**Kick-off memo: floor-mounted robot arm for packing cells**

Our customer is a specialist robot maker that sells through dealers. The dealers need a six-axis arm that they can set up and repair themselves. They plan 1,500 a year. The control cabinet is a separate project.

**Work**
- Payload is 60 kg including the tool, with its centre up to 150 mm ahead of the flange and 100 mm off its axis. A further 35 kg may ride on the forearm.
- Reach is 2,033 mm from the base axis to the wrist centre, all the way round, with no dead sector.
- The three main axes move at 90°/s or more, the wrist axes at 200°/s or more.
- Repeatability at the flange is ±0.1 mm.

**First application**
- The arm comes with a tool for packing spools of optical fibre. They have a 25.4 mm bore, are up to 100 mm wide, and have flanges of at least 150 mm.
- The same tool lifts flat carton blanks of up to 2 kg, 400 x 300 mm or larger.

**Interfaces**
- Tool flange: ISO 9409-1-100-6-M8.
- Floor plate: six M20 anchors and two 20 mm pins, all on a 608 mm circle.
- Supplies: 400 V three-phase by way of the cabinet, and air at 6 bar.

**Handling and service**
- A fork truck must lift and place the arm, with blades of 150 x 60 mm set 900 mm apart. The arm with its tool weighs 800 kg at most.
- A dealer's technician must be able to exchange any motor, or the complete wrist, within half a shift using hand tools.

**Safety and surroundings**
- Each main axis needs a mechanical end stop that absorbs a crash at full load and top speed, with drive and brake dead.
- The hall is indoors and full of carton dust. No gear oil may reach the goods in any wrist position.

**Cost**
- Factory cost is EUR 18,000 at most, without the cabinet.

**Design reasoning**

**Where the load falls**

Stretched level, the load's centre is about 2.0 m from the shoulder: 60 × 9.81 × 2.0 = 1,180 N m. The arm's own weight and the 35 kg add an estimated 2,250 N m. The shoulder must therefore hold about 3,430 N m without end. At the wrist the lever is √(320² + 100²) = 335 mm, or 197 N m.

**Design decisions**

1. **Reach.** The shoulder axis lies 350 mm ahead of the base axis and 815 mm up. The link arm is 850 mm long and the forearm 820 mm, offset by 145 mm. 350 + 850 + √(820² + 145²) = 2,033 mm. The link arm stands on one side of the column, which leaves the link arm's outer face open for the harness. A fork round the column would need a second bearing just where the A2 motor stands out.

2. **Wrist motors behind the elbow.** Three motors at the wrist would be simpler to connect. They weigh about 21 kg, and moving them forward by 1.1 m would put 21 × 9.81 × 1.1 = 227 N m more on the elbow. They stand on the forearm's rear face and drive three concentric shafts, A4 and A5 by belts and A6 directly.

3. **No counterbalancer.** A spring or gas cylinder would relieve the shoulder, but it adds brackets, bearings and a service item to a tight price. A stronger drive does the job inside the same flanges. A 22 N m motor gives 22 × 171 × 0.82 = 3,080 N m, which is too little. A longer stack of 28 N m gives 3,930 N m, and a reducer with wider discs is rated at 4,000 N m.

4. **Drives.** All joints use cycloidal reducers with their own main bearings, for low play.

| Axis | Needed | Available |
|---|---|---|
| A1 | no weight to hold | 6,200 N m peak; about 920 kg m² with the rotor reaches 90°/s in 0.23 s |
| A2 | 3,430 N m | 3,900 N m |
| A3 | about 1,000 N m (estimate) | 22 × 141 × 0.82 = 2,540 N m |
| A4, A5 | 197 N m from the load, or 2.9 N m at the motor before losses; the hand's own weight adds a little | 268 N m; motor 6 N m |
| A6 | 60 × 9.81 × 0.1 = 59 N m | 140 N m |

   The shoulder's carrier is held by 18 M10 and 6 M12 screws. Tightened to only 25 kN each, to spare the aluminium under their heads, they grip (18 × 0.111 + 6 × 0.086) × 25 × 0.15 = 9.4 kN m, against a 7.5 kN m peak.

5. **Iron below, aluminium above.** Base and column are ductile iron, where weight costs no holding torque. Link arm, forearm and wrist castings are A356, because each kilogram at the elbow costs the shoulder 8.3 N m. Sand casting suits these large hollow shapes at 1,500 a year, and its patterns suit the price.

6. **More than a full turn.** A fixed lug meeting a fixed stop always loses the width of both, which leaves a dead sector. Here the column's lug pushes a loose ring up to 50° to either side before the ring's shoe meets a buffer. That allows ±185°.

7. **Crash energy.** Polyurethane blocks take about 5.2 J/cm³. Net of steel feet and screw wells, the A2 block has 400 cm³ and takes 2.1 kJ, against an estimated 1.7. The A3 block has 138 cm³ and takes 0.72 kJ. At the 128°/s that its motor can reach, it would meet more than 0.8: 0.6 from the rotor, as on A1, and 60 × 1.15² × 2.23² / 2 = 0.2 kJ from the load. The A1 block would fall short too. The cabinet, a separate project, must therefore run A1 and A3 at 90°/s and cut them off at 95 by a monitored limit.

8. **Shafts and gears in the wrist.** The A6 shaft is 16 mm thick and turns at 2,950 rpm. Unsupported over about 790 mm it would whirl near 3,100 rpm. A bronze bush cuts the span to 695 mm: π² / 0.695² × 0.004 × 5,170 = 422 rad/s, or 4,030 rpm. Spur trains under two side covers carry the motion on to A5 and A6. The bevel teeth are straight, milled and smoothed, which is cheaper than grinding. The play of two spur meshes and one bevel mesh is 0.021 rad. Behind the A5 ratio of 70 it is 0.05 mm at the flange.

9. **Oil.** The wrist works any way up, so it has no vent. O-rings close its covers, lip seals run on steel tracks, and sealant closes the joints that have no groove.

10. **Harness.** The motor cables lie in a rolling loop inside the drum round the base. Those of the elbow and the wrist then pass through the hollow link arm, whose casting shields them. The column turns the loop, and a guide lets the conduit twist at the elbow. Separate hoses bring air and tool signals up the outside, where they are quick to change.

11. **Lifting.** Two 180 x 100 x 5 tubes sit 900 mm apart and give 170 x 90 mm inside. Each rests on an 80 x 50 x 5 stay. At twice the weight a stay bears 6.7 kN on a lever of 203 mm: 1,364 N m / 17,300 mm³ = 79 MPa. The pocket's floor bears most, 140 MPa of the 235 at which its steel yields.

12. **Packing tool.** A slit 25 mm pin with a 25.8 mm bead snaps into the spool's bore. A 25 mm cylinder with a 125 mm stroke pushes the spool past the bead, with 294 N at 6 bar before friction. Four 36 mm suction cups lift the blanks: at half a bar of vacuum they hold about 4 × 43 = 170 N against 20 N.

**Making**

- *Cored sand castings, milled:* base, column, link arm, forearm, wrist body and swinging housing. The walls have draft, and faces to be milled carry up to 4 mm of stock.
- *Simple sand castings:* wrist covers and motor adapters.
- *Turned:* neck, pulley carrier, bearing cartridges, tool flange and pulleys.
- *Hobbed or milled, then case-hardened:* pinions, spur gears and bevels. Wrist teeth are thinned by 0.06 module for what hardening moves.
- *Shafts:* drawn tube and bar, with hobbed splines and ground seats.
- *Laser-cut, folded or rolled steel:* drum, hatch, junction box, base cover and hose plates.
- *Sawn stock:* fork tubes, gauge blocks and most of the tool.
- *Bought:* motors with brakes and resolvers, reducers, bearings, belts, seals, buffers, conduit fittings, connectors, pneumatics and the warning plate.

**Assembly and service**

1. Bolt the base to a stand that is open below, then fit its buffers, the stop ring and the drum with its junction box.
2. Bolt the A1 reducer, the base cover and the stop lug to the column, lower it on, screw the reducer to the base from below, and insert the motor with its pinion.
3. Add the A2 reducer, the link arm and the A2 motor, then the forearm with its A3 reducer, then the A3 motor.
4. Fit the pulley carrier, belts and wrist motors from behind.
5. Build the wrist on a bench. Its shafts plug into splines and eight M8 screws hold it, so belts and motors stay put when it comes off.
6. Fit the fork pockets, arm box and tool, lay the harness and hoses, fill with oil and set the zeros. Close the arm box and stick the warning plate to its lid.

The harness loop is reached through a hatch with ten screws.

The brakes sit in the motors, so drawing any but A1's lets the arm or the tool fall. What that joint carries must first be slung or propped, against up to 3,430 N m at A2. A yellow plate of 160 x 38 mm on the arm box says so, on the side from which the A2 and A3 motors are drawn.

**Check against the brief**

- *Payload:* holding torque met by calculation. The closest axis is A2, with 3,430 of 3,900 N m. The tilting load on the reducers' bearings must be worked out against their makers' limits.
- *Reach and full circle:* met, 2,033 mm and ±185°.
- *Speed:* met, 90°/s on A1 and A3, which are limited for their stops, 102 on A2, and 245 to 322°/s on the wrist axes, where 200 is asked. Full load at top speed draws on peak torque, so motor heating over a real cycle is to be tested.
- *Repeatability:* to be tested.
- *Flange, floor plate and supplies:* met: six M8 on 100 mm; six M20 holes and two 20 mm pin holes on 608 mm; 400 V motors and air at 6 bar.
- *Fork lifting:* blade size and spacing met. Balance on the forks must be worked out for a folded pose, then tested. The supply hose and the motor harness both cross the near blade's line, about 0.2 m or less ahead of its pocket, so both must move or the blade get a stop.
- *Mass:* met, about 685 of 800 kg.
- *End stops:* the A2 buffers take 2.1 kJ against an estimated 1.7. Whether that holds the rotor, the 35 kg and the weight that pushes on as the block yields isn't shown, and must be summed. Those of A1 and A3 can serve only with the cabinet's monitored limit, which cuts both off at 95°/s, at some cost in cycle time, and which the buyer has yet to confirm. At 128°/s the A3 block would miss: it takes 0.72 kJ, against more than 0.8 on an estimated load. At 95 it meets 0.8 × (95/128)² = 0.44 kJ. The forearm and its 35 kg, taken high as 100 kg at 1 m, add 100 × 1² × 1.66² / 2 = 0.14. The push of their weight comes on top, and must be added before that stop is tested. The cast lugs of A2 and A3 come close to yield and need thicker roots before their test. The A1 block would also miss at 128°/s: without its foot and screw wells it has 285 cm³ and takes 1.5 kJ, against 1.7 kJ from the arm with 60 kg and about 2.3 kJ with the rotor; the 35 kg add more. At 95 A1 brings 2.3 × (95/128)² = 1.27 kJ, plus at most 0.2 from the 35 kg. That fills its block, which must grow, or the limit fall, before it is tested. At 2.3 kJ the steel dog would bear about 240 MPa, and its weld is to be tested. Lugs and buffers need inspection after any crash.
- *Spools and blanks:* to be tested. The cylinder pushes 61 mm off the pin's axis and could tilt a tight spool; if it does, the rod needs a yoke round the pin. Cartons leak air.
- *Oil tightness and exchange times:* to be tested, the wrist also when warm. Pinions, pulleys and coupling sit tight on their shafts, so hand tools suffice only if spare motors come with them fitted.
- *Carton dust:* not shown. The arm box and base sockets are IP65, but the motors' class and the sealing of drum and belts must be settled.
- *Cost:* not costed, so the EUR 18,000 stays open until castings and bought parts are quoted. It is served by leaving out the counterbalancer, by shared A1 and A3 drives, by sand castings and by milled bevels.

Known weak spots:
- The harness bends tightly at A2 and A3 and is a wearing part, whose life must be worked out from its bend radii.
- The A5 buffers take only part of a full-speed crash, so the wrist must be inspected after one. What its gears and screws then bear has to be calculated.
- With this tool and hose, A5 must stay within 90° of straight, A4 within half a turn each way, and A6 between −30° and 330°.
- The unground gears will be louder.
- A few thick places in the iron castings and the forearm need checking at the first pour.

design.py (build123d, millimetres) builds the pieces and their assembly, and ends with product, the parts list, where each made piece names the folder of its shop programs. Its other words: bodies: what moves as one, the first standing still; joins: how the copies of a body hold; joints: a tree, each at 0 in the pose drawn; stops: copies that meet at the end of a range; couples: gears, screws, belts and cables; followers: pushed along until they touch; order: each copy with the way it comes from, and how far; show: about six seconds of the product at work; stands: false if it is held, hung or bolted down; mounted: what a wall, door or bench holds; pushed: stays until it is moved on; yearly: how many are made in a year; spec: the ratings, loads, sizes and flows of such a product; drives: what moves each axis; tools: tool points with their payload; harnesses: wires and cables with their ends, holds and runs, cut to length. Part 1 of 6:

FILE: design.py
"""Six-axis industrial robot of 60 kg payload and 2033 reach, with its arm box, hoses and packing gripper."""

import functools
import math
from bisect import bisect
from collections import defaultdict, namedtuple
from contextlib import contextmanager
from itertools import accumulate

from build123d import *


# ---------------------------------------------------------------- axes
SHOULDER_OUT, SHOULDER_UP = 350, 815
LINK, ELBOW_OFFSET, FOREARM, HAND = 850, 145, 820, 170
POSE = {"A1": -6, "A2": -124, "A3": 109, "A4": 0, "A5": 15, "A6": 330}
TRAVEL = {"A1": (-185, 185), "A2": (-135, 35), "A3": (-120, 158), "A4": (-350, 350), "A5": (-119, 119), "A6": (-350, 350)}

# ---------------------------------------------------------------- standards and fits
G_EIGHTH = 9.73  # ISO 228, G1/8
PITCH = {3: 0.5, 4: 0.7, 5: 0.8, 6: 1, 8: 1.25, 10: 1.5, 12: 1.75, 14: 1, 16: 1.5, 20: 2.5, 22: 1.5, 24: 1.5, 30: 1.5, 50: 1.5, G_EIGHTH: 0.907}
HEAD = {3: 5.5, 4: 7, 5: 8.5, 6: 10, 8: 13, 10: 16, 12: 18, 20: 30}  # ISO 4762
SOCKET = {3: 2.5, 4: 3, 5: 4, 6: 5, 8: 6, 10: 8, 12: 10, 20: 17}
CLEAR = {3: 3.4, 4: 4.5, 5: 5.5, 6: 6.6, 8: 9, 10: 11, 12: 13.5, 20: 22}  # ISO 273
CLINCH = {4: (5.4, 7.9, 2), 6: (8.7, 11, 4)}  # self-clinching nuts: hole, outside and height
COUNTERSINK = 2.25  # in diameters, for ISO 10642
TIGHT, SLIP = 0.011, 0.04  # a ground shaft is this much over (m5) or under its hole
SHRUNK, PILOT_PLAY = 0.05, 0.1  # the same in aluminium and plastics, and on the reducers' spigots
WARMED = 0.03  # a steel hub that is shrunk on a motor's shaft is this much under it
GRIP = 0.02  # the seat of a pressed outer ring is this much under it (N7)
SNUG = 0.02  # a ground seat is this much under a hub or ring that is pushed on by hand (g6)
DOWEL_ROOM = 0.4  # round the dowels that stand in a bought reducer: the screws hold the joint, and the dowels catch it in a crash
LEAD = 0.5  # lead-in chamfer
SEAL_LEAD = (1.3, 2.25)  # across and along: 30 degrees, where a seal has to pass
OVERRUN, REAMING_STOCK = 0.3, 0.2  # of a drill in a jig: in diameters, and on its diameter
STOCK = 4  # on the faces of castings that are machined
DRAFT = 0.03  # slope of cast walls

X, Y, Z = Vector(1, 0, 0), Vector(0, 1, 0), Vector(0, 0, 1)
CENTRE = [(0, 0)]
ON_FLOOR = (Align.CENTER, Align.CENTER, Align.MIN)


# ---------------------------------------------------------------- features
def polar(r, angle):
    return r * math.cos(math.radians(angle)), r * math.sin(math.radians(angle))


def ring(d, count, start=0):
    return [polar(d / 2, start + 360 * k / count) for k in range(count)]


def grid(a, b):
    return [(u * a / 2, v * b / 2) for u, v in ((1, 1), (-1, 1), (-1, -1), (1, -1))]


def pair(a):
    return [(-a / 2, 0), (a / 2, 0)]


def facing(origin, normal, x_dir=None):
    """A face at origin that looks along normal."""
    return Plane(origin, x_dir or (Y if abs(normal.X) > 0.9 else X), normal)


def moved(face, x=0, y=0, z=0, turn=0):
    """That face, turned about its normal and then shifted."""
    return Plane(face.location * Rot(0, 0, turn) * Pos(x, y, z))


def back(face):
    return Plane(face.origin, face.x_dir, -face.z_dir)


def rod(d, z0, z1, on=Plane.XY, at=CENTRE, mode=Mode.ADD):
    with Locations(*[on.location * Pos(u, v, z0) for u, v in at]):
        Cylinder(d / 2, z1 - z0, align=ON_FLOOR, mode=mode)


def block(xs, ys, zs, on=Plane.XY, mode=Mode.ADD):
    with Locations(on.location * Pos(xs[0], ys[0], zs[0])):
        Box(xs[1] - xs[0], ys[1] - ys[0], zs[1] - zs[0], align=Align.MIN, mode=mode)


def outline(points, radius=0):
    """A sketch through these corners, rounded by radius."""
    turning = sum(a[0] * b[1] - a[1] * b[0] for a, b in zip(points, [*points[1:], points[0]]))
    with BuildSketch() as shape:
        Polygon(*(points if turning > 0 else points[::-1]), align=None)
        if radius:
            fillet(shape.vertices(), radius)
    return shape.sketch


def prism(sketch, z0, z1, on=Plane.XY, mode=Mode.ADD):
    extrude(on.offset(z0) * sketch, z1 - z0, dir=on.z_dir, mode=mode)


def spun(profile, on=Plane.XY, mode=Mode.ADD, radius=0):
    """Revolves (radius, height) points about the normal of a face."""
    revolve(Plane(on.origin, on.x_dir, -on.y_dir) * outline(profile, radius), Axis(on.origin, on.z_dir), mode=mode)


def pad(face, length, width, radius, depth, above=STOCK, slope=DRAFT):
    """A cast pad with draft, from its stock above a face down into the wall."""
    grow = slope * (depth + above)
    loft([face.offset(above) * outline(grid(length, width), radius), face.offset(-depth) * outline(grid(length + 2 * grow, width + 2 * grow), radius + grow)], ruled=True)


def boss(face, d, depth, above=STOCK, slope=DRAFT):
    spun([(0, above), (d / 2, above), (d / 2 + slope * (depth + above), -depth), (0, -depth)], face)


def draft_flats(casting):
    """Gives draft, as a low ridge, to each flat face that runs straight through the parting at y = 0."""
    for face in casting.faces().filter_by(GeomType.PLANE):
        box, normal = face.bounding_box(), face.normal_at()
        if abs(normal.Y) < 0.001 and box.min.Y < 0 < box.max.Y:
            high, across = 0.018 * max(-box.min.Y, box.max.Y), Plane(face.center() - Y * face.center().Y, Y, Y.cross(normal))
            roof = (across.offset(-500) * outline([(box.min.Y - 9, 0), (box.max.Y + 9, 0), (0, high + 0.2)])).face()
            add(Solid.extrude(face, normal * (high + 1)) & Solid.extrude(roof, across.z_dir * 1000))


# A machined feature reaches from `above` its face to `depth` below it; `void` is what the blank leaves open in its middle, or a countersink's mouth.
Cut = namedtuple("Cut", "kind face spots size depth above void")


def drilled(face, spots, d, depth):
    return Cut("drill", face, spots, d, depth, 0, 0)


def reamed(face, spots, d, depth):
    return Cut("ream", face, spots, d, depth, 0, 0)


def tapped(face, spots, d, depth, through=False):
    return Cut("tap through" if through else "tap", face, spots, d, depth, 0, 0)


def sunk(face, spots, d, above):
    """Counterbores or spot faces whose floor is that face."""
    return Cut("sink", face, spots, d, 0, above, 0)


def countersunk(face, spots, d, depth):
    return Cut("countersink", face, spots, CLEAR[d], depth, 0, COUNTERSINK * d)


def bored(face, d, depth, void=0, sealed=False):
    """A seat with a lead-in, which is longer where an O-ring enters."""
    return Cut("seal seat" if sealed else "seat", face, CENTRE, d, depth, 0, void)


def milled(face, d, above=STOCK + 1, void=0, spots=CENTRE):
    """A round face or pocket whose floor is that face."""
    return Cut("round", face, spots, d, 0, above, void)


def flat(face, length, width, above=STOCK + 1, corner=10.5):
    return Cut("flat", face, CENTRE, (length, width, corner), 0, above, 0)


def core_depth(cut):
    return cut.depth + (3 * PITCH[cut.size] if cut.kind == "tap" else 0)


def machine(cuts):
    tools = []
    for cut in cuts:
        if cut.kind == "flat":
            tools.append(Solid.extrude((cut.face * outline(grid(*cut.size[:2]), cut.size[2])).face(), cut.face.z_dir * cut.above))
            continue
        r, top = cut.size / 2, cut.above or 0.5
        wall = [(r, top), (r, -cut.depth)]
        if cut.kind == "tap":
            wall += [(r - PITCH[cut.size] / 2, -cut.depth), (r - PITCH[cut.size] / 2, -core_depth(cut))]
        if mouth := {"seat": (LEAD, LEAD), "seal seat": SEAL_LEAD, "countersink": (cut.void / 2 - r,) * 2}.get(cut.kind):
            wall = [(r + mouth[0], 0), (r, -mouth[1]), (r, -cut.depth)]
        tool = Solid.revolve((Plane.XZ * outline([(0, wall[0][1]), *wall, (0, wall[-1][1])])).face(), 360, Axis.Z)
        tools += [cut.face.location * Pos(*spot) * tool for spot in cut.spots]
    add(tools, mode=Mode.SUBTRACT)


def drill_point(floor, d):
    """The overrun and the point of a drill, beyond the floor of a blind hole."""
    spun([(0, 0), (d / 2, 0), (d / 2, -OVERRUN * d), (0, -2 * OVERRUN * d)], floor, Mode.SUBTRACT)


def xyz(vector):
    return [round(v, 4) + 0.0 for v in vector]


def thread(d, z0, z1, male=False, on=Plane.XY, at=(0, 0)):
    return {"male": male, "d": d, "pitch": PITCH[d], "from": xyz(on.from_local_coords((*at, z0))), "to": xyz(on.from_local_coords((*at, z1)))}


def threads(cuts):
    return [thread(c.size, 0, -c.depth, on=c.face, at=spot) for c in cuts if c.kind.startswith("tap") for spot in c.spots]


# A turned piece along z: steps (diameter, from, to) outside and inside, grooves (root diameter, from, to) in the outside and recesses in the inside,
# and cones (diameter, z, across, along) that stand in place of the plain lead-in of an edge.
Turned = namedtuple("Turned", "outside inside grooves recesses cones", defaults=((), (), (), ()))


def contour(steps, inside=False, cones=()):
    """The (radius, z) corners of a row of steps, with a lead-in on every edge that stands out, but for small drilled holes."""
    points, way = [], 1 if inside else -1
    for k, (d, z0, z1) in enumerate(steps):
        for z, inward in ((z0, 1), (z1, -1)):
            drop = way * (steps[k - inward][0] - d) / 2 if 0 <= k - inward < len(steps) else 9
            plain = min(LEAD, drop / 2) if drop > SNUG and d > 8 * inside else 0
            across, along = next((cone[2:] for cone in cones if cone[1] == z and abs(cone[0] - d) < LEAD), (plain, plain))
            points += [(d / 2 + way * across, z), (d / 2, z + inward * along)][::inward] if across else [(d / 2, z)]
    return list(dict.fromkeys(points))


def turn(piece):
    inside = piece.inside or [(0, piece.outside[0][1], piece.outside[-1][2])]
    spun(contour(piece.outside, False, piece.cones) + contour(inside, True, piece.cones)[::-1])
    for d, z0, z1 in piece.grooves:
        spun([(d / 2, z0), (d / 2 + 8, z0), (d / 2 + 8, z1), (d / 2, z1)], mode=Mode.SUBTRACT)
    for d, z0, z1 in piece.recesses:
        rod(d, z0, z1, mode=Mode.SUBTRACT)


# A sheet piece: its panel lies on z = 0, and each leg is folded up from the panel's edge a to b (the panel on its left).
# Holes are (x, y, d) or (x, y, length, width); on a leg x runs along the edge from its middle and y up from the panel's underside.
Sheet = namedtuple("Sheet", "thick corners holes legs", defaults=((), ()))
Leg = namedtuple("Leg", "a b tip holes", defaults=((),))


def panel(corners, holes):
    """A flat outline with its holes; a corner (x, y, r) is reached by a hollow arc of that radius."""
    with BuildSketch() as shape:
        with BuildLine():
            for a, b in zip(corners, [*corners[1:], corners[0]]):
                RadiusArc(a[:2], b[:2], b[2]) if len(b) == 3 else Line(a[:2], b)
        make_face()
        for x, y, *size in holes:
            with Locations((x, y)):
                if len(size) == 1:
                    Circle(size[0] / 2, mode=Mode.SUBTRACT)
                else:
                    RectangleRounded(*size, 3, mode=Mode.SUBTRACT)
    return shape.sketch


def leg_panel(sheet, leg):
    half, root = math.dist(leg.a, leg.b) / 2, 2 * sheet.thick
    tip = leg.tip if isinstance(leg.tip, list) else [(half, leg.tip), (-half, leg.tip)]
    return panel([(-half, root), (half, root), *tip], leg.holes)


def fold(sheet):
    """Builds a sheet piece, with an inner bend radius of one thickness."""
    t = sheet.thick
    prism(panel(sheet.corners, sheet.holes), 0, t)
    for leg in sheet.legs:
        a, b = Vector(*leg.a), Vector(*leg.b)
        along, half = (b - a).normalized(), (b - a).length / 2
        edge = Plane((a + b) / 2, along, along.cross(Z))
        revolve(edge * outline([(-half, 0), (half, 0), (half, t), (-half, t)]), Axis(edge.origin + Z * 2 * t, -along), 90)
        prism(leg_panel(sheet, leg), t, 2 * t, edge)


def section(x, y0, y1, half, n):
    """An outline across x, from y0 to y1 at the parting and half as deep to each side; n is 2 for an ellipse and 6 for nearly square."""
    y, wide, edges = (y0 + y1) / 2, (y1 - y0) / 2, []
    turns = [k * math.pi / 400 for k in range(401)]
    rise = [abs(math.sin(t)) ** (2 / n) if 0 < k < 400 else 0 for k, t in enumerate(turns)]
    for high in (half, -half):
        fine = [Vector(x, y + (wide - DRAFT * half * r) * math.copysign(abs(math.cos(t)) ** (2 / n), math.cos(t)), high * r) for t, r in zip(turns, rise)]
        run = [0, *accumulate((b - a).length for a, b in zip(fine, fine[1:]))]
        spots = [(bisect(run, s := run[-1] * k / 16) - 1, s) for k in range(1, 16)]
        points = [fine[0], *(fine[i] + (fine[i + 1] - fine[i]) * ((s - run[i]) / (run[i + 1] - run[i])) for i, s in spots), fine[-1]]
        ways = [Vector(0, -DRAFT * half, way * high).normalized() * (run[-1] / 16) for way in (1, -1)]
        edges.append(Edge.make_spline(points, ways, parameters=list(range(17)), scale=False))
    return Wire(edges)


def even(rows, count):
    """Rows at even steps, on curves that pass through the given ones and never overshoot them."""
    steps = [b[0] - a[0] for a, b in zip(rows, rows[1:])]
    rates = [[(v - u) / h for u, v in zip(a, b)] for a, b, h in zip(rows, rows[1:], steps)]
    slopes = [rates[0], *([2 * p * q / (p + q) if p * q > 0 else 0 for p, q in zip(a, b)] for a, b in zip(rates, rates[1:])), rates[-1]]
    out = []
    for i in range(count):
        s, k = i * sum(steps) / (count - 1), 0
        while k < len(steps) - 1 and s > steps[k]:
            s, k = s - steps[k], k + 1
        t, h = s / steps[k], steps[k]
        out.append([(1 + 2 * t) * (1 - t) ** 2 * a + t * (1 - t) ** 2 * h * p + t * t * (3 - 2 * t) * b + t * t * (t - 1) * h * q
                    for a, b, p, q in zip(rows[k], rows[k + 1], slopes[k], slopes[k + 1])])
    return out


def flowing(rows, at):
    """A smooth solid through rows (x, y0, y1, half, n), parted in the plane `at`."""
    return Solid.make_loft([at * section(*row) for row in even(rows, 16)])


# ---------------------------------------------------------------- the main gear unit, alike on A1, A2 and A3
# Heights count from the face that the reducer's flange is bolted to; the motor lies below it.
CASE_FLANGE, CASE_FLANGE_THICK, CASE_BODY = 334, 28, 284
CASE_BOTTOM, CASE_TOP = -30, 80
CARRIER, CARRIER_TOP, CARRIER_PILOT = 245, 95, 8
CASE_CIRCLE = 310
A1_STOP_TURN = 15  # the stop of A1 stands this far to the right of straight ahead, clear of the cable loop's clamp
LUG_PINS = [polar(CASE_CIRCLE / 2, side * 22.5) for side in (-1, 1)]
CASE_BOLTS, CASE_PINS = ring(CASE_CIRCLE, 24), [tuple(Vector(*spot).rotate(Axis.Z, A1_STOP_TURN))[:2] for spot in LUG_PINS]
CLUSTER_SMALL = [polar(111, cluster + 13 * (k - 2.5)) for cluster in (0, 120, 240) for k in range(6)]
CLUSTER_LARGE = [polar(86, cluster + side * 10) for cluster in (0, 120, 240) for side in (-1, 1)]
FLOOR = 24  # what the cluster screws clamp
RING_THICK = 34  # of the casting round a reducer's spigot
MOTOR_FACE = -70

# A lug on the arm carries two buffers, each square to the radius through its middle. One meets a wedge on the link arm's back just past each end of A3
BlockBuffer = namedtuple("BlockBuffer", "wide high long screws")
A3_BUFFER, BUFFER_GAP = BlockBuffer(45, 72, 52, [(0, -20), (0, 20)]), 2  # it fills the depth between arm and link arm
STOP_RADIUS, STOP_HEIGHT, A3_LUG_REACH = 192, 42, 21  # where the stops meet, and the degrees from the wedge to the middle of each buffer
STOP_LUG_INNER, STOP_LUG_OUTER, STOP_LUG_BLEND = 172, 212, 6
STOP_DOWEL, STOP_DOWEL_LONG, STOP_DOWEL_SEAT = 12, 40, 24  # two take the blow on the stop lug of A1
HOLDER_THICK, HOLDER_WIDE, HOLDER_HIGH, HOLDER_SCREWS, GAUGE_HEIGHT = 16, 46, 52, 32, 40
GAUGE_BLOCK, GAUGE_BLOCK_SCREWS = (54, 25, 10), pair(38)
NOTCH_THICK, NOTCH_SCREWS, NOTCH_DEEP = 4, 22, 1.5
HOLDER_RADIUS = STOP_LUG_OUTER + NOTCH_THICK + 5 + HOLDER_THICK / 2

A1_SEAT = facing((0, 0, 470), -Z)  # in the column
A2_SEAT = facing((SHOULDER_OUT, -115, SHOULDER_UP), -Y)  # in the column
A3_SEAT = facing((0, A2_SEAT.origin.Y, -ELBOW_OFFSET), -Y)  # in the arm

AT_BASE = Rot(0, 0, -POSE["A1"])
AT_LINK = moved(A2_SEAT, z=CARRIER_TOP, turn=-POSE["A2"]).location  # x along the link arm, z from its joint faces into the casting
AT_ARM = Pos(SHOULDER_OUT, 0, SHOULDER_UP) * Rot(0, POSE["A2"], 0) * Pos(LINK, 0, 0) * Rot(0, POSE["A3"], 0) * Pos(0, 0, ELBOW_OFFSET)  # x along A4
AT_WRIST = AT_ARM * Pos(FOREARM, 0, 0)
AT_SWING = AT_WRIST * Rot(0, POSE["A5"], 0)
AT_TOOL = AT_SWING * Pos(HAND, 0, 0)

# Conduit clamps: the conduit's outside, the height of its axis and the distance of the two M6 screws.
Clamp = namedtuple("Clamp", "bore height screws")
DRUM_CLAMP, LARGE_CLAMP, SMALL_CLAMP, TOOL_CLAMP = Clamp(56, 38, 84), Clamp(43, 32, 72), Clamp(38, 30, 68), Clamp(29, 25, 58)
CONDUIT_GUIDE, TOOL_GUIDE = Clamp(54, 35, 80), Clamp(46, 31, 72)  # rings in which a conduit turns and slides
CLAMPS = {DRUM_CLAMP: "Drum clamp", LARGE_CLAMP: "Large clamp", SMALL_CLAMP: "Small clamp", TOOL_CLAMP: "Tool hose clamp", CONDUIT_GUIDE: "Conduit guide", TOOL_GUIDE: "Tool hose guide"}
CLAMP_WIDE, CLAMP_FOOT, GUIDE_MOUTH = 22, 10.5, 5


def case_seat(seat, face):
    return [milled(seat, face, 2 * STOCK, CASE_BODY - 2 * STOCK), bored(seat, CASE_BODY, RING_THICK + 2, CASE_BODY - 2 * STOCK), tapped(seat, CASE_BOLTS, 10, 20)]


def carrier_seat(face, spot_faces=(17, 20)):
    """Pilot and bolt clusters for a carrier whose end lies on that face."""
    heads = back(face).offset(FLOOR)
    return [bored(face.offset(CARRIER_PILOT), CARRIER, CARRIER_PILOT, sealed=True), drilled(face, CLUSTER_SMALL, CLEAR[10], FLOOR + 3), drilled(face, CLUSTER_LARGE, CLEAR[12], FLOOR + 3),
            sunk(heads, CLUSTER_SMALL, spot_faces[0], 9), sunk(heads, CLUSTER_LARGE, spot_faces[1], 9)]


def buffer_face(seat, lug_angle, side):
    """The face under a buffer that the link arm's lug meets just past that angle."""
    at = moved(seat, STOP_RADIUS, side * A3_BUFFER.long / 2, STOP_HEIGHT, lug_angle + side * A3_LUG_REACH)
    return Plane(at.origin, at.x_dir, at.y_dir * -side + at.z_dir * DRAFT)


def notch(face, run):
    """The V into which a gauge's pin drops at zero."""
    for z, wide in ((0, 2 * NOTCH_DEEP), (0.05 - NOTCH_DEEP, 0.1)):
        with BuildSketch() as rim:
            SlotCenterToCenter(run, wide)
        yield face.offset(z) * rim.sketch


def clamp_seat(face, clamp, depth=12, above=STOCK + 1):
    """The machined pad and threads under a clamp; the conduit runs along the face's y."""
    return [flat(face, clamp.screws + 30, CLAMP_WIDE + 16, above), tapped(face, pair(clamp.screws), 6, depth)]


# ---------------------------------------------------------------- base frame
FOOT, FOOT_THICK = 660, 32
ANCHORS = ring(608, 6, 0)
DRAINS = ring(460, 6, 30)
FOOT_PINS = ring(608, 2, 90)
DRUM, DRUM_SHEET, DRUM_TOP = 560, 3, 478  # inside diameter
DRUM_RIM, DRUM_SEAT = 60, DRUM - 0.8  # top and machined diameter of the rim that the drum is screwed to
PEDESTAL, PEDESTAL_BORE = 286, 253  # at the top
DECK = facing((0, 0, A1_SEAT.origin.Z - CARRIER_TOP), Z)
FOOT_TOP = facing((0, 0, FOOT_THICK), Z)
LOOP_ANGLE = 120  # where the cable loop is clamped, above and below
FOOT_CLAMP = moved(FOOT_TOP, 208, 0, 18, LOOP_ANGLE)
FOOT_EARTHS = [moved(FOOT_TOP, -205, 0), moved(FOOT_TOP, -232, 40)]  # from the earth stud, and on to the link arm
OIL_DRAIN = (186, 348)  # angle and height of the port that drains A1
SPOT_FACE = 27  # under the cluster screws' heads, deep in the pedestal
RING_SEAT, RING_SPIGOT = facing((0, 0, 364), Z), 268  # the trailing stop of A1 turns on these
A1_BUFFER, LUG_BUFFER, BUFFER_FOOT = BlockBuffer(52, 80, 80, [(0, -22), (0, 22)]), BlockBuffer(75, 60, 100, [(0, -14), (0, 14)]), 6
ANVIL, ANVIL_TOP, ANVIL_RADIUS, ANVIL_ANGLE = 44, RING_SEAT.origin.Z - 3, 176, 87  # the two cast lugs on the pedestal; radius and angle are those of their buffers' middles
ANVILS = {side: moved(Plane.XY, ANVIL_RADIUS, side * A1_BUFFER.long / 2, ANVIL_TOP, side * ANVIL_ANGLE - A1_STOP_TURN) for side in (-1, 1)}
A1_BUFFERS = [Plane(top.offset(-A1_BUFFER.high / 2).origin, top.x_dir, top.y_dir * -side + Z * DRAFT) for side, top in ANVILS.items()]


def on_drum(angle, z, d=DRUM + 2 * DRUM_SHEET):
    return facing((*polar(d / 2, angle), z), Vector(*polar(1, angle)), Z)


DRUM_SCREWS = [(angle, 47) for angle in (45, 135, 225, 315)]
DRAIN_PORT, OIL_WAY, OIL_WAY_LONG = on_drum(*OIL_DRAIN, PEDESTAL - 2), 8, 87
DRAIN_SEAT = flat(Plane(DRAIN_PORT.from_local_coords((-15, 0, 11)), DRAIN_PORT.y_dir, Z), 80, 22, 34)  # milled from above; its wall is the port's sealing face
BASE_CUTS = [milled(back(Plane.XY), FOOT + 16, void=DRUM), milled(DECK.offset(CARRIER_PILOT), PEDESTAL + 20, void=200), *carrier_seat(DECK, (SPOT_FACE, SPOT_FACE)), DRAIN_SEAT]
BASE_DRAINS = [drilled(FOOT_TOP, DRAINS, 8, FOOT_THICK)]
BASE_HOLES = [drilled(FOOT_TOP, ANCHORS, CLEAR[20], FOOT_THICK + 1), reamed(FOOT_TOP, FOOT_PINS, 20, FOOT_THICK + 1), *[tapped(face, CENTRE, 8, 17) for face in FOOT_EARTHS],
              tapped(DRAIN_PORT, CENTRE, 16, 15), drilled(DRAIN_PORT, CENTRE, OIL_WAY, OIL_WAY_LONG), drilled(DECK, [polar(60, OIL_DRAIN[0])], 6, DECK.origin.Z - OIL_DRAIN[1]),
              *[tapped(on_drum(*at, DRUM_SEAT), CENTRE, 6, 11) for at in DRUM_SCREWS], tapped(FOOT_CLAMP, pair(DRUM_CLAMP.screws), 6, 12), *[tapped(face, A1_BUFFER.screws, 6, 16) for face in A1_BUFFERS]]


def anvil_ribs():
    """The anvils, run down to the foot as the prints of their cores."""
    front, tip = DRAFT * A1_BUFFER.high / 2, A1_BUFFER.wide / 2 + 2
    with BuildPart() as ribs:
        for side, top in ANVILS.items():
            plan = outline([(x, side * y) for x, y in ((-50, front), (tip, front), (tip, 12), (6, ANVIL), (-72, ANVIL))])
            extrude(top * plan, FOOT_THICK - 2 - ANVIL_TOP, taper=-math.degrees(math.atan(DRAFT)))
    return ribs.part


@functools.cache
def base_body():
    top, rim, stock = DECK.origin.Z + CARRIER_PILOT + STOCK, DRUM / 2, FOOT_THICK + 3
    with BuildPart() as body:
        spun([(0, -STOCK), (FOOT / 2, -STOCK), (FOOT / 2 - 1, 22), (FOOT / 2 - 9, stock), (rim + 4, stock), (rim + 3, DRUM_RIM), (rim - 18, DRUM_RIM),
              (rim - 20, FOOT_THICK + 6), (rim - 26, FOOT_THICK), (172, FOOT_THICK), (PEDESTAL / 2 + 14, 50), (PEDESTAL / 2, top),
              (CARRIER / 2 - STOCK, top), (CARRIER / 2 - STOCK - 3, top - CARRIER_PILOT), (0, top - CARRIER_PILOT)])
        for spot in pair(DRUM_CLAMP.screws):
            boss(moved(FOOT_CLAMP, *spot), 22, 20, 0, 0.15)
    return body.part


@functools.cache
def anvil_cores():
    """Leave a gusset under each anvil, and below that free room for the cable loop."""
    low = ANVIL_TOP - A1_BUFFER.high - 4
    with BuildPart() as cores:
        add(anvil_ribs())
        spun([(ANVIL_RADIUS + 36, low), (DRUM / 2, low), (DRUM / 2, 0), (PEDESTAL / 2, 0), (PEDESTAL / 2, low - 80)], mode=Mode.INTERSECT)
        add(base_body(), mode=Mode.SUBTRACT)
    return cores.part


@functools.cache
def base_skin():
    with BuildPart() as skin:
        add([base_body(), anvil_ribs()])
    return skin.part


@functools.cache
def base_room():
    top = DECK.origin.Z - FLOOR - 3
    with BuildPart() as room:
        spun([(0, -50), (DRUM / 2 - 3, -50), (DRUM / 2, -STOCK), (DRUM / 2 - 4, 3), (PEDESTAL_BORE / 2 + 24, 3), (PEDESTAL_BORE / 2 + 12, 15), (PEDESTAL_BORE / 2, top - 2), (PEDESTAL_BORE / 2 - 2, top), (0, top)])
        prism(outline(grid(28, 24), 8), 42 - PEDESTAL / 2, 0, DRAIN_PORT, Mode.SUBTRACT)  # the rib round the oil way
    return room.part


def make_base_frame():
    with BuildPart() as base:
        add(base_skin())
        add([base_room(), anvil_cores()], mode=Mode.SUBTRACT)
        for face, d, outer in ((FOOT_TOP, DRUM_SEAT, FOOT), (RING_SEAT, RING_SPIGOT, PEDESTAL + 20)):
            spun([(d / 2, 0), (outer / 2, 0), (outer / 2, 30), (d / 2, 30)], face, Mode.SUBTRACT)
        machine(BASE_CUTS + BASE_DRAINS + BASE_HOLES)
        drill_point(DRAIN_PORT.offset(-OIL_WAY_LONG), OIL_WAY)
    return base.part


# ---------------------------------------------------------------- rotating column
SKIRT, SKIRT_BOTTOM = 430, 490
COLUMN_PARTING = Plane((0, 0, 0), Z, Y)
# height, rear, front, half width, fullness
COLUMN_ROWS = [(SKIRT_BOTTOM - STOCK, -215, 215, 215, 2), (560, -215, 252, 212, 2.1), (612, -208, 308, 206, 2.3), (700, -122, 385, 190, 3.1), (765, -50, 410, 180, 3.6),
               (830, 22, 420, 170, 3.9), (895, 96, 420, 150, 3.8), (945, 172, 415, 116, 3.3), (975, 255, 400, 74, 2.8)]
COLUMN_ROOM_ROWS = [(506, -199, 199, 199, 2), (560, -199, 232, 196, 2.1), (606, -193, 280, 191, 2.3), (692, -110, 360, 176, 3.1), (755, -40, 390, 166, 3.6),
                    (818, 30, 402, 157, 3.9), (882, 102, 402, 138, 3.8), (931, 178, 398, 107, 3.3), (958, 258, 385, 70, 2.8)]
SHOULDER_BARREL = [(0, -228), (140, -228), (168, -215), (180, -185), (184, -115), (180, STOCK), (0, STOCK)]
SHOULDER_ROOM = [(0, -330), (127, -330), (130, -212), (138, -212), (157, -203), (165, -182), (168, -115), (166, -50), (150, -RING_THICK),
                 (CASE_BODY / 2 - STOCK, -RING_THICK), (CASE_BODY / 2 - STOCK, STOCK), (CASE_BODY / 2 - STOCK - 3, 50), (0, 50)]
SCOOP = 490  # the hollow in which the link arm's lug swings
MOTOR_WELL, MOTOR_WELL_AT = (146, 126), -8  # half axes of the opening round the A1 motor
POCKET_PADS = [facing((20, side * 235, 632), Y * side) for side in (-1, 1)]
POCKET_BOLTS = grid(130, 36)
STUB_FACE = facing((96, -215, 692), Z, Y).rotated((2, -10, 0))
LEDGE = facing((-247, 20, 610), Z, Y)  # carries the outlet box
LEDGE_SCREWS = pair(124)
REAR_PORT = facing((-215, 0, 556), -X)  # the way of the A1 and A2 cables
TRAY_FACE = facing((0, 0, SKIRT_BOTTOM), -Z)
TRAY_SPIGOT, TRAY_SCREWS = 354, ring(404, 6, 30)
# A lug on the back of the link arm carries two buffers, each square to the radius through its middle. One meets a cast horn just past each end of A2
HORN_RADIUS, HORN_WIDE, HORN_THICK, HORN_HIGH = 210, LUG_BUFFER.wide + 4, 50, 70
HORN_TAPERS = {1: (0.45, 0.2), -1: (0.45, 0.6)}  # slopes at which the inner and the outer flank fall in toward the back
HORN_TAILS = {1: (60, 66), -1: (70, 125)}  # how far the inner flank runs back, at the top and at the root: the front horn is buttressed on the column
A2_LUG_ANGLE, A2_LUG_REACH = -7, 22  # degrees from the link arm's line to the lug, and from there to the middle of each buffer
HORNS = {side: moved(A2_SEAT, HORN_RADIUS, side * (LUG_BUFFER.long / 2 + BUFFER_GAP), HORN_HIGH, A2_LUG_ANGLE + side * A2_LUG_REACH - end) for side, end in zip((1, -1), TRAVEL["A2"])}
A2_GAUGE_RADIUS, A2_GAUGE_ANGLE = 212, 78  # on the link arm, whose gauge is over the pin on the rear horn when it stands upright
NOTCH_PIN_SEAT, NOTCH_PIN_HIGH = moved(A2_SEAT, A2_GAUGE_RADIUS, 0, 66, 90 + A2_GAUGE_ANGLE), 11
NOTCH_PIN = Turned([(10 + WARMED, -14, 0), (16, 0, NOTCH_PIN_HIGH)])
COLUMN_CUTS = [
    *case_seat(A1_SEAT, 380), tapped(TRAY_FACE, TRAY_SCREWS, 6, 10),
    *case_seat(A2_SEAT, CASE_FLANGE + 4), milled(NOTCH_PIN_SEAT, 20, 7), reamed(NOTCH_PIN_SEAT, CENTRE, 10, 16),
    *[cut for face in POCKET_PADS for cut in (flat(face, 230, 110), tapped(face, POCKET_BOLTS, 12, 21))], flat(moved(LEDGE, 0, 5), 200, 40)]
COLUMN_HOLES = [tapped(LEDGE, LEDGE_SCREWS, 8, 16), tapped(STUB_FACE, CENTRE, 8, 15)]


def horn_section(side, z, inward):
    half, front, tail = HORN_WIDE / 2, DRAFT * LUG_BUFFER.high / 2, HORN_TAILS[side][z < 0]
    falls_in, falls_out = HORN_TAPERS[side]
    corners = ((-half - inward, front - inward), (half, front), (half - falls_out * HORN_THICK, HORN_THICK), (-half - falls_in * tail, tail))
    with BuildSketch() as section:
        add(outline([(x, side * y) for x, y in corners], 5))
        offset(amount=-DRAFT * z)
    return section.sketch


@functools.cache
def column_skin():
    with BuildPart() as skin:
        add(flowing(COLUMN_ROWS, COLUMN_PARTING))
        spun([(0, STOCK), (SCOOP / 2, STOCK), (SCOOP / 2 + 22, 120), (0, 120)], A2_SEAT, Mode.SUBTRACT)
        spun(SHOULDER_BARREL, A2_SEAT)
        rod(360, -20, STOCK / 2, A1_SEAT)
        for face in POCKET_PADS:
            pad(face, 196, 92, 16, 130, slope=0.12)
        for side, top in HORNS.items():
            loft([top.offset(z) * horn_section(side, z, inward) for z, inward in ((2, 0), (STOCK - HORN_HIGH, 0), (-HORN_HIGH - 12, 40), (A2_SEAT.origin.Y - HORN_HIGH, 44))], ruled=True)
        prism(outline([(-80, -62), (80, -62), (76, 14), (-76, 14)], 8), -26, 0, LEDGE)
        prism(outline([(-74, -62), (74, -62), (70, -17), (-70, -17)], 8), -8, 14, LEDGE)
        loft([STUB_FACE.offset(z) * outline([(-20, -15), (48, -17), (48, 17), (-20, 15)]) for z in (-20, 0)])
        draft_flats(skin.part)
    return skin.part


@functools.cache
def column_room():
    with BuildPart() as room:
        add(flowing(COLUMN_ROOM_ROWS, COLUMN_PARTING))
        spun([(0, -24), (SCOOP / 2 + 4, -24), (SCOOP / 2 + 16, -8), (SCOOP / 2 + 40, 120), (0, 120)], A2_SEAT, Mode.SUBTRACT)
        spun([(0, -RING_THICK - 1), (175, -RING_THICK - 1), (195, -20), (0, -20)], A2_SEAT, Mode.SUBTRACT)
        spun(SHOULDER_ROOM, A2_SEAT)
        rod(CASE_BODY - 2 * STOCK, -50, 50, A1_SEAT)
        with BuildSketch(Plane.XY.offset(640)):
            with Locations((MOTOR_WELL_AT, 0)):
                Ellipse(*MOTOR_WELL)
        extrude(amount=320)
        prism(outline(grid(124, 52), 20), -34, 50, REAR_PORT)
    return room.part


def make_column():
    with BuildPart() as column:
        add(column_skin())
        add(column_room(), mode=Mode.SUBTRACT)
        spun([(TRAY_SPIGOT / 2, 0), (230, 0), (230, 30), (TRAY_SPIGOT / 2, 30)], TRAY_FACE, Mode.SUBTRACT)  # seat of the base cover
        machine(COLUMN_CUTS + COLUMN_HOLES)
    return column.part


# ---------------------------------------------------------------- link arm
LINK_PARTING = 45
LINK_WAIST = [(200, 140), (400, 123), (580, 112), (690, 114)]  # half widths along it
LINK_STATIONS = [5, *[x for x, _ in LINK_WAIST], 810]
# height, radius at the shoulder, what the waist falls in, radius at the elbow
LINK_LEVELS = [(-CARRIER_PILOT - STOCK, 140, 20, 135), (4, 145, 8, 137), (22, 148, 2, 138), (LINK_PARTING, 150, 0, 139.5),
               (75, 148, 4, 138.5), (105, 141, 15, 137), (135, 128, 36, 133)]
LINK_CROWN = [(-160, 98), (430, 130), (1000, 110)]  # the outer face, seen from the side
LINK_BLEND, RECESS_BLEND = 6, 4  # round the outer face, and round the mouths of its two recesses
LINK_ROOM_ROWS = [(90, -131, 131, 47, 4), (200, -124, 124, 50, 4), (400, -107, 107, 53, 4), (580, -96, 96, 53, 4), (690, -98, 98, 50, 4), (750, -104, 104, 48, 4)]
LINK_ROOM_MID = 57
LINK_WINDOW = (108, 70)  # through which the harness leaves each recess
RECESS = {0: 243, LINK: 250}
LINK_FACES = {0: facing((0, 0, 0), -Z, -X), LINK: facing((LINK, 0, 0), -Z)}  # on the two carriers
HOSE_PADS = {size: moved(facing((x, 0, 133), Z, -Y), turn=angle) for size, x, angle in ((SMALL_CLAMP, 215, 0), (CONDUIT_GUIDE, 637, 8))}
# A slanted post in each recess leads the conduit outward, toward the line of the joint. The shoulder's carries a clamp; the elbow's carries a guide,
# which keeps the conduit off the window's edge and lets the link arm's whole length take the twist of A3.
RECESS_PADS = {size: moved(facing((x, 0, z), Z.rotate(Axis.Y, tilt), -Y), turn=angle) for size, x, z, tilt, angle in ((LARGE_CLAMP, 50, 58, 35, 0), (CONDUIT_GUIDE, LINK - 67, 53, -35, 5))}
LINK_EARTH = facing((2, 36, FLOOR + 4), Z)
LUG_BOTTOM, LUG_KNEE, LUG_BUTTRESS = -86, -50, 0.55  # above the heads of the reducer's screws the lug of A3 slopes in toward the joint
A2_LUG_MIDDLE = HORN_HIGH - LUG_BUFFER.high / 2 + DRAFT * LUG_BUFFER.long - CARRIER_TOP  # the height of its buffers' feet
A2_LUG_NOSE, A2_LUG_BLEND = 24, 9  # it runs on past them, and is rounded into the link arm
A2_LUG_FLANKS = {side: moved(Plane.XY, HORN_RADIUS, -side * LUG_BUFFER.long / 2, A2_LUG_MIDDLE, A2_LUG_ANGLE + side * A2_LUG_REACH) for side in HORNS}
A2_BUFFERS = [Plane(flank.origin, flank.x_dir, flank.y_dir * side - Z * DRAFT) for side, flank in A2_LUG_FLANKS.items()]
A3_NOTCH = Plane((LINK - STOP_LUG_OUTER, 0, GAUGE_HEIGHT - CARRIER_TOP), Z, (-1, 0, -DRAFT))
EAR_BACK, EAR_FRONT = -10, 12  # a flat ear at the shoulder carries the block of the A2 gauge
A2_HOLDER = moved(moved(Plane.XY, A2_GAUGE_RADIUS, 0, EAR_FRONT - 1, A2_GAUGE_ANGLE), turn=90)
EAR = [(-31, -16), (31, -16), (112, 122), (-31, 100)]  # about that block
RIM_CAMS = [(0, -80, 140, 168), (LINK, 0, 128, 164)]  # along the link arm, angle, root and tip
LINK_CUTS = [*[cut for face in LINK_FACES.values() for cut in (milled(face.offset(CARRIER_PILOT), 290, 3 * STOCK, 220), *carrier_seat(face))],
             *[cut for size, face in HOSE_PADS.items() for cut in clamp_seat(face, size)],
             sunk(LINK_EARTH, CENTRE, 20, 3), tapped(LINK_EARTH, CENTRE, 8, 16), flat(moved(A2_HOLDER, 0, -6), GAUGE_BLOCK[0] + 64, GAUGE_BLOCK[1] + 16, 3),
             drilled(A2_HOLDER, CENTRE, 12.5, EAR_FRONT - EAR_BACK), tapped(A2_HOLDER, GAUGE_BLOCK_SCREWS, 6, EAR_FRONT - EAR_BACK, True)]
LINK_HOLES = [tapped(A3_NOTCH, pair(NOTCH_SCREWS), 4, 9), *[tapped(face, pair(size.screws), 6, 12) for size, face in RECESS_PADS.items()],
              *[tapped(face, LUG_BUFFER.screws, 6, 16) for face in A2_BUFFERS]]

def link_outline(z, shoulder, fall, elbow):
    start, end = polar(shoulder, 88), (LINK + polar(elbow, 108)[0], polar(elbow, 108)[1])
    flank = [Vector(x, y, z) for x, y in (start, *[(x, half - fall) for x, half in LINK_WAIST], end)]
    other = [Vector(p.X, -p.Y, z) for p in flank[::-1]]
    return Wire([Edge.make_spline(flank, [Vector(*polar(1, -2)), Vector(*polar(1, 18))], parameters=LINK_STATIONS, scale=False), Edge.make_three_point_arc(flank[-1], (LINK + elbow, 0, z), other[0]),
                 Edge.make_spline(other, [Vector(*polar(1, 162)), Vector(*polar(1, 182))], parameters=[-x for x in LINK_STATIONS[::-1]], scale=False), Edge.make_three_point_arc(other[-1], (-shoulder, 0, z), flank[0])])


def ear(z0, z1):
    """The ear between two heights; run on to the parting, it is the print of the core that lies on it."""
    seat = A2_HOLDER.offset(-A2_HOLDER.origin.Z)
    with BuildPart() as web:
        loft([seat.offset(z) * outline([tuple(v + math.copysign(DRAFT * (z - EAR_BACK), v) for v in corner) for corner in EAR], 8) for z in (z0, z1)], ruled=True)
    return web.part


def shoulder_lug(z):
    """The stop lug of A2 at that height: a wedge between the feet of its two buffers."""
    grow = DRAFT * (z - A2_LUG_MIDDLE)
    half = [(-HORN_WIDE / 2 - grow, grow), (HORN_WIDE / 2 + grow, grow), (HORN_WIDE / 2 + A2_LUG_NOSE + grow, grow - A2_LUG_NOSE)]
    corners = [flank.from_local_coords((x, side * y)) for side, flank in A2_LUG_FLANKS.items() for x, y in half[::side]]
    return Plane.XY.offset(z) * outline([(corner.X, corner.Y) for corner in corners], 5)


def elbow_lug(z):
    """The stop lug of A3 at that height: a wedge whose flanks lie flat on the buffers, and whose back carries the notch plate."""
    grow, reach = DRAFT * (z - A3_NOTCH.origin.Z), math.radians(A3_LUG_REACH)
    inner = STOP_LUG_INNER - max(DRAFT * (z - LUG_BOTTOM), LUG_BUTTRESS * (z - LUG_KNEE))
    half = [(LINK - r, (r * math.sin(reach) - A3_BUFFER.long / 2 - BUFFER_GAP + grow) / math.cos(reach)) for r in (inner, STOP_LUG_OUTER + grow)]
    return Plane.XY.offset(z) * outline([(x, side * y) for side in (-1, 1) for x, y in half[::side]], 5)


@functools.cache
def link_skin():
    with BuildPart() as skin:
        add(Solid.make_loft([link_outline(*level) for level in LINK_LEVELS[:4]]))
        add(Solid.make_loft([link_outline(*level) for level in LINK_LEVELS[3:]]))
        with BuildSketch(Plane.XZ):
            with BuildLine():
                ThreePointArc(*LINK_CROWN)
                Polyline(LINK_CROWN[2], (LINK_CROWN[2][0], 150), (LINK_CROWN[0][0], 150), LINK_CROWN[0])
            make_face()
        extrude(amount=160, both=True, mode=Mode.SUBTRACT)
        fillet(skin.faces().sort_by(Axis.Z)[-1].edges(), LINK_BLEND)
        for size, face in HOSE_PADS.items():
            pad(face, size.screws + 20, 28, 9, 14, 3, 0.2)
        for face in LINK_FACES.values():
            spun([(0, STOCK), (CARRIER / 2 - STOCK - 3, STOCK), (CARRIER / 2 - STOCK, CARRIER_PILOT + STOCK + 1), (0, CARRIER_PILOT + STOCK + 1)], face, Mode.SUBTRACT)
        # the stop lugs
        loft([elbow_lug(z) for z in (LUG_BOTTOM, LUG_KNEE, -CARRIER_PILOT)], ruled=True)
        loft([shoulder_lug(z) for z in (A2_LUG_MIDDLE - LUG_BUFFER.high / 2 - 1, -CARRIER_PILOT)], ruled=True)
        for lug, blend in ((A2_LUG_FLANKS[1], A2_LUG_BLEND), (A3_NOTCH, STOP_LUG_BLEND)):
            underside = skin.faces().filter_by(Plane.XY).sort_by(SortBy.AREA)[-1]
            fillet(underside.inner_wires().sort_by_distance(lug.origin)[0].edges(), blend)
        add(ear(EAR_BACK, EAR_FRONT))
        for x, angle, root, tip in RIM_CAMS:
            loft([moved(moved(Plane.XY, x, 0, z), turn=angle) * outline([(root, -half), (tip - less, -half / 2), (tip - less, half / 2), (root, half)], 2)
                  for z, less, half in ((28, 4, 34), (LINK_PARTING, 0, 37), (56, 4, 34))], ruled=True)
    return skin.part


@functools.cache
def link_room():
    floor = FLOOR + 2
    with BuildPart() as room:
        add(flowing(LINK_ROOM_ROWS, Plane.XY.offset(LINK_ROOM_MID)))
        for x, d in RECESS.items():
            rod(d + 28, -20, 140, at=[(x, 0)], mode=Mode.SUBTRACT)
            prism(outline(grid(*LINK_WINDOW), 20), 100, 160, facing((x, 0, 67), -X if x else X))
            spun([(0, floor + 4), (64, floor + 4), (67, floor), (d / 2 - 3, floor), (d / 2, floor + 3), (d / 2, 135), (d / 2 - 4, 175), (0, 175)], moved(Plane.XY, x))
        for size, face in RECESS_PADS.items():
            root = facing((face.offset(-12).origin.X, 0, floor - 1), Z, -Y)
            loft([face * outline(grid(size.screws + 18, 24), 8), root * outline(grid(size.screws + 20, 38), 9)], ruled=True, mode=Mode.SUBTRACT)
    return room.part


@functools.cache
def link_casting():
    with BuildPart() as casting:
        add(link_skin())
        add(link_room(), mode=Mode.SUBTRACT)
        crown = casting.faces().filter_by(GeomType.CYLINDER).sort_by(SortBy.AREA)[-1]
        fillet(crown.inner_wires().sort_by(SortBy.LENGTH)[-2:].edges(), RECESS_BLEND)
    return casting.part


def make_link_arm():
    with BuildPart() as link:
        add(link_casting())
        machine(LINK_CUTS + LINK_HOLES)
    return link.part


# ---------------------------------------------------------------- arm
ARM_PARTING = Plane((0, 0, 0), X, -Y)
ARM_FRONT = facing((432, 0, 0), X)
# along A4, bottom, top, half width, fullness
ARM_ROWS = [(-236, -212, 76, 78, 7), (-170, -218, 80, 80, 6), (-60, -232, 86, 84, 4.5), (60, -222, 92, 88, 3.6), (170, -160, 96, 92, 2.9), (260, -108, 97, 95, 2.3), (340, -96, 96, 96, 2), (436, -94, 94, 94, 2)]
ARM_ROOM_ROWS = [(-214, -201, 65, 66, 6.5), (-170, -205, 67, 67, 6), (-60, -219, 73, 71, 4.5), (60, -208, 79, 75, 3.6), (170, -145, 83, 79, 2.9), (260, -94, 84, 82, 2.3), (340, -82, 82, 82, 2), (405, -68, 68, 68, 2)]
ELBOW_BARREL = [(0, -204), (119, -204), (122, -166), (152, -152), (171, -134), (178, -115), (174, STOCK), (0, STOCK)]
ELBOW_ROOM = [(0, -150), (122, -150), (147, -139), (161, -126), (165, -112), (163, -48), (149, -RING_THICK), (0, -RING_THICK)]
ELBOW_PORT = [(0, -350), (104, -350), (108, -54), (146, -54), (146, -RING_THICK - 1), (CASE_BODY / 2 - STOCK, -RING_THICK - 1), (CASE_BODY / 2 - STOCK, STOCK), (CASE_BODY / 2 - STOCK - 3, 50), (0, 50)]
BELT_SPAN, BELT_SETTING = 144, 3  # between the wrist motors; the two outer ones slide this far each way in their slots, to slacken and to tension their belts
WRIST_MOTOR_FACES = {"A4": facing((-206, BELT_SPAN, 0), -X, -Z), "A5": facing((-232, 0, -BELT_SPAN), -X, Y), "A6": facing((-242, 0, 0), -X, Z)}
Motor = namedtuple("Motor", "side length flange pilot circle screw shaft stub key slot longer", defaults=(0,))  # longer: what a longer stack adds to the frame's length
MAIN_MOTOR, WRIST_MOTOR = Motor(155, 310, 13, 130, 165, 10, 32, 50, 10, 0), Motor(116, 168, 10, 110, 130, 8, 19, 40, 6, 0)
BELT_MOTOR = WRIST_MOTOR._replace(pilot=95, shaft=24, stub=50, key=8, slot=BELT_SETTING)  # its shaft reaches right through its pulley
SHOULDER_MOTOR = MAIN_MOTOR._replace(longer=40)  # A2 holds the stretched arm without a counterbalancer
MAIN_MOTORS = {"A1": MAIN_MOTOR, "A2": SHOULDER_MOTOR, "A3": MAIN_MOTOR}
WRIST_MOTORS = {"A4": BELT_MOTOR, "A5": BELT_MOTOR, "A6": WRIST_MOTOR}
MOTOR_BORES = {axis: motor.pilot + 2 * motor.slot + bool(motor.slot) for axis, motor in WRIST_MOTORS.items()}
BULKHEAD, BULKHEAD_HOLE = facing((-128, 0, 0), -X, Z), 66  # takes the carrier of the two driven pulleys
PULLEY_PILOT, PULLEY_CARRIER_FLANGE, PULLEY_CARRIER_SCREWS = 82, 104, ring(93, 6, 30)
NECK_PILOT = 154
NECK_BOLTS = [polar(83, side + 11 * (k - 1.5)) for side in (90, 270) for k in range(4)]
BOX_LUGS = [facing((x, 0, 100), Z) for x in (-205, 195)]
BOX_LUG_SCREWS = [(0, -80), (0, 80)]
BELT_PORT = facing((-178, -80, -16), -Y)
GLAND_FACES = [facing((258, side * 100, -54), Y * side, X) for side in (-1, 1)]
GLAND_SCREWS = pair(76)
BRACKET_FACE = moved(facing((362, -100, 8), -Y), turn=24)
BRACKET_SCREWS = [(-22, 36), (0, -8)]
WING_CLAMP = facing((-128, 216, 0), Y, Z)
CREST = facing((275, -44, 94), Vector(0, *polar(1, 125)))  # the pad on which the supply hose crosses the arm
CREST_CLAMP = moved(CREST, turn=16)
A3_BUFFERS = [buffer_face(A3_SEAT, 180 + end, side) for end, side in zip(TRAVEL["A3"], (-1, 1))]
ARM_LUG_ANGLE, ARM_LUG_TOP, ARM_LUG_OUTER = sum(TRAVEL["A3"]) / 2, STOP_HEIGHT + A3_BUFFER.high / 2 + 1, 216  # the lug between them
GUSSET_RADIUS, GUSSET_ANGLE = 170, 38  # under each buffer a gusset runs out from that lug into the barrel
A3_HOLDER = moved(A3_SEAT, 0, HOLDER_RADIUS, 0, 180)  # the notch is under it with the arm square to the link arm
ARM_CUTS = [
    *case_seat(A3_SEAT, CASE_FLANGE + 4), flat(A3_HOLDER, 66, 36), tapped(A3_HOLDER, pair(HOLDER_SCREWS), 6, 12),
    milled(BELT_PORT, 60, 8), milled(BELT_PORT.offset(-18), 44, 18),
    *[cut for face in GLAND_FACES for cut in (milled(face, 100, void=50), bored(face, 62, 48, 54), tapped(face, GLAND_SCREWS, 6, 12))],
    flat(moved(BRACKET_FACE, -11, 14), 62, 84), tapped(BRACKET_FACE, BRACKET_SCREWS, 6, 11.5),
    *clamp_seat(WING_CLAMP, SMALL_CLAMP),
    *[cut for face, wall, bore in zip(WRIST_MOTOR_FACES.values(), (26, 22, 17), MOTOR_BORES.values()) for cut in (
        flat(face, 123, 123 + 2 * BELT_SETTING, 8), bored(face, bore, 30, bore - 10), tapped(face, ring(WRIST_MOTOR.circle, 4, 45), 8, wall))],
    milled(BULKHEAD, PULLEY_CARRIER_FLANGE + 2, void=BULKHEAD_HOLE), bored(BULKHEAD, PULLEY_PILOT, 6, BULKHEAD_HOLE),
    milled(ARM_FRONT, 200, 2 * STOCK, 130), bored(ARM_FRONT, NECK_PILOT, 8, 130), tapped(ARM_FRONT, NECK_BOLTS, 8, 16),
    *[cut for face in BOX_LUGS for cut in (flat(face, 44, 240), tapped(face, BOX_LUG_SCREWS, 8, 15))]]
ARM_HOLES = [*[tapped(face, A3_BUFFER.screws, 6, 16) for face in A3_BUFFERS], tapped(BULKHEAD, PULLEY_CARRIER_SCREWS, 5, 14, True),
             tapped(CREST_CLAMP, pair(SMALL_CLAMP.screws)[:1], 6, 19, True), tapped(CREST_CLAMP, pair(SMALL_CLAMP.screws)[1:], 6, 12)]


def wing(wall):
    """The bulge on the arm's far side that carries the A4 motor, or the room in it."""
    rear = -210 + (18 if wall else 0)
    with BuildPart() as bulge:
        loft([facing((0, y, 0), -Y) * outline([(rear - grow, -half + wall), (front - wall * 1.5, -half + wall), (front - wall * 1.5, half - wall), (rear - grow, half - wall)], 14)
              for y, front, half, grow in ((40, 60, 73, 3), (212 - wall, -98 + wall, 67, 0))], ruled=True)
        fillet(bulge.faces().sort_by(Axis.Y)[-1].edges(), 9)
    return bulge.part


@functools.cache
def arm_skin():
    with BuildPart() as skin:
        add(flowing(ARM_ROWS, ARM_PARTING))
        spun(ELBOW_BARREL, A3_SEAT)
        add(wing(0))
        pad(WING_CLAMP, 88, 28, 9, 8, 3)
        crest = [(y, half, CREST.origin.Z - (y - CREST.origin.Y) * CREST.z_dir.Y / CREST.z_dir.Z) for y, half in ((-63, 44), (-24, 46))] + [(0, 47, 110), (24, 45, 90)]
        loft([facing((CREST.origin.X, y, 0), -Y) * outline([(-half, 45), (half, 45), (half, top), (-half, top)], 3) for y, half, top in crest], ruled=True)
        prism(outline(grid(118, 118), 12), -12, STOCK, WRIST_MOTOR_FACES["A6"])
        for face in GLAND_FACES:
            boss(face, 94, 100)
        pad(moved(BRACKET_FACE, -11, 14), 50, 72, 12, 40, 3)
        pad(moved(A3_HOLDER, 0, -22), 52, 72, 8, 115)
        pad(moved(A3_SEAT, 182, 0, -6, 131), 30, 26, 4, 40, 0, 0.08)
        for face in BOX_LUGS:
            for side in (-1, 1):
                loft([facing((face.origin.X, side * y, 0), -Y) * outline([(-half, low), (half, low), (half, top), (-half, top)], 3) for y, half, low, top in ((0, 17, 10, 105), (92, 14, 70, 103.3), (112, 12, 92, 103))], ruled=True)
        # the lug between the two buffers, and its gussets; both run down to the parting
        outer, inner = [[tuple(A3_SEAT.to_local_coords(face.from_local_coords((way * A3_BUFFER.wide / 2 + 2, 0, DRAFT * (STOP_HEIGHT - ARM_LUG_TOP)))))[:2] for face in A3_BUFFERS] for way in (1, -1)]
        front = [outer[0], polar(ARM_LUG_OUTER, ARM_LUG_ANGLE), outer[1]]
        for top, rear in ((ARM_LUG_TOP, [inner[1], polar(STOP_LUG_INNER + 1, ARM_LUG_ANGLE), inner[0]]), (STOCK, [polar(GUSSET_RADIUS, ARM_LUG_ANGLE + k * GUSSET_ANGLE) for k in (-1, 0, 1)])):
            extrude(A3_SEAT.offset(top) * outline(front + rear), A3_SEAT.origin.Y - 1 - top, taper=-math.degrees(math.atan(DRAFT)))
        draft_flats(skin.part)
    return skin.part


@functools.cache
def arm_room():
    with BuildPart() as room:
        add(flowing(ARM_ROOM_ROWS, ARM_PARTING))
        add(wing(13))
        spun(ELBOW_ROOM, A3_SEAT)
        rod(238, -400, -54, A3_SEAT, mode=Mode.SUBTRACT)  # the wall round the A3 motor
        block((BULKHEAD.origin.X + 2, BULKHEAD.origin.X + 14), (-90, 90), (-96, 100), mode=Mode.SUBTRACT)
        rod(PULLEY_CARRIER_FLANGE + 8, -10, STOCK, BULKHEAD, mode=Mode.SUBTRACT)
        spun(ELBOW_PORT, A3_SEAT)
        block((BULKHEAD.origin.X + 2, BULKHEAD.origin.X + 14), (-80, -61), (-96, -60))  # the bulkhead ends blunt beside the A3 reducer
        rod(BULKHEAD_HOLE, -30, 10, BULKHEAD)
        rod(132, -40, 60, ARM_FRONT)
        rod(54, -250, 50, GLAND_FACES[0])
        for axis, face in WRIST_MOTOR_FACES.items():
            rod(MOTOR_BORES[axis] - 10, -34, 50, face)
    return room.part


def make_arm():
    with BuildPart() as arm:
        add(arm_skin())
        add(arm_room(), mode=Mode.SUBTRACT)
        machine(ARM_CUTS + ARM_HOLES)
    return arm.part


# ---------------------------------------------------------------- wrist castings, about the wrist centre
# A wrist reducer: outside, circle and size of the case's screws, output ring, its circle of M6 screws, and ratio
Reducer = namedtuple("Reducer", "outside circle screw output bolts ratio")
LARGE_REDUCER, SMALL_REDUCER = Reducer(146, 129, 6, 112, 80, 69), Reducer(122, 108, 5, 94, 78, 55)
REDUCER_LONG, REDUCER_STEP = 40, 2
NECK, NECK_FRONT = 184, -315
A4_OUTPUT = facing((-346, 0, 0), X)
SPIGOT, SPIGOT_PILOT = 100, 3
WRIST_REAR = back(A4_OUTPUT).offset(SPIGOT_PILOT)
A4_NOTCH, A4_NOTCH_RUN = facing((A4_OUTPUT.origin.X + 8, SPIGOT / 2, 0), Y), 6
FORK_GAP, CROTCH = 130, -124
WRIST_SIDE, GEAR_FLOOR, WRIST_HIGH = 88, 80, 142
SWING_BARREL, SWING_HALF, NOSE = 180, FORK_GAP / 2 - 1, 136
WRIST_BUFFER, WRIST_BUFFER_LENGTH, WRIST_BUFFER_AT = 30, 20, 121  # the swing housing's nose meets them one degree past each end of A5
A5_BUFFERS = [Plane(Rot(0, end + side, 0) * facing((WRIST_BUFFER_AT, 0, -side * (NOSE / 2 + WRIST_BUFFER_LENGTH)), Z * side).location) for end, side in zip(TRAVEL["A5"], (-1, 1))]
BEVEL_PORTS = [facing((-208, 0, side * (WRIST_HIGH / 2 + 3)), Z * side) for side in (-1, 1)]  # to fill and to drain the chamber of the bevel gears
SPUR_MODULE, SPUR_TEETH = 2, 45
SPUR_SPAN = SPUR_MODULE * SPUR_TEETH
BEVEL_APEX = -2 * SPUR_SPAN
GEAR_ROOM = 104
CARTRIDGE, CARTRIDGE_FLANGE, CARTRIDGE_RIM, CARTRIDGE_LONG = 80, 100, 6, 31
CARTRIDGE_SCREWS = ring(90, 4, 45)
TRUNNION_INNER, SWING_SEAL = 43, (CARTRIDGE, 100, 10)  # the cartridge on A5 carries the swing housing's bearing, and outside that its DIN 3760 seal
# Plugged ports in line with the A6 shafts, for the press ram and the driver
ACCESS, CROTCH_PORT, BARREL_PORT = 24, facing((CROTCH, 0, 0), X), facing((-SWING_BARREL / 2, 0, 0), -X)
COVER_SCREWS = [(61, 0), *[(x, side * z) for side in (1, -1) for x, z in ((36, 49), (-20, 61), (-90, 61), (-160, 61), (-230, 61), (-284, 32))]]
COVER_HIGH, COVER_WALL, COVER_SEAT = 19, 7, 10
COVER_SEAL, COVER_CORD, COVER_GROOVE, COVER_GROOVE_DEEP = GEAR_ROOM + 6, 1.5, 2, 1.15  # the wrist's gear rooms share one fill of oil, through their open bearings
COVER_PLUG = facing((-55, 0, COVER_HIGH - 1), Z)


def wrist_side(side, x=0, y=GEAR_FLOOR):
    return facing((x, side * y, 0), Y * side)
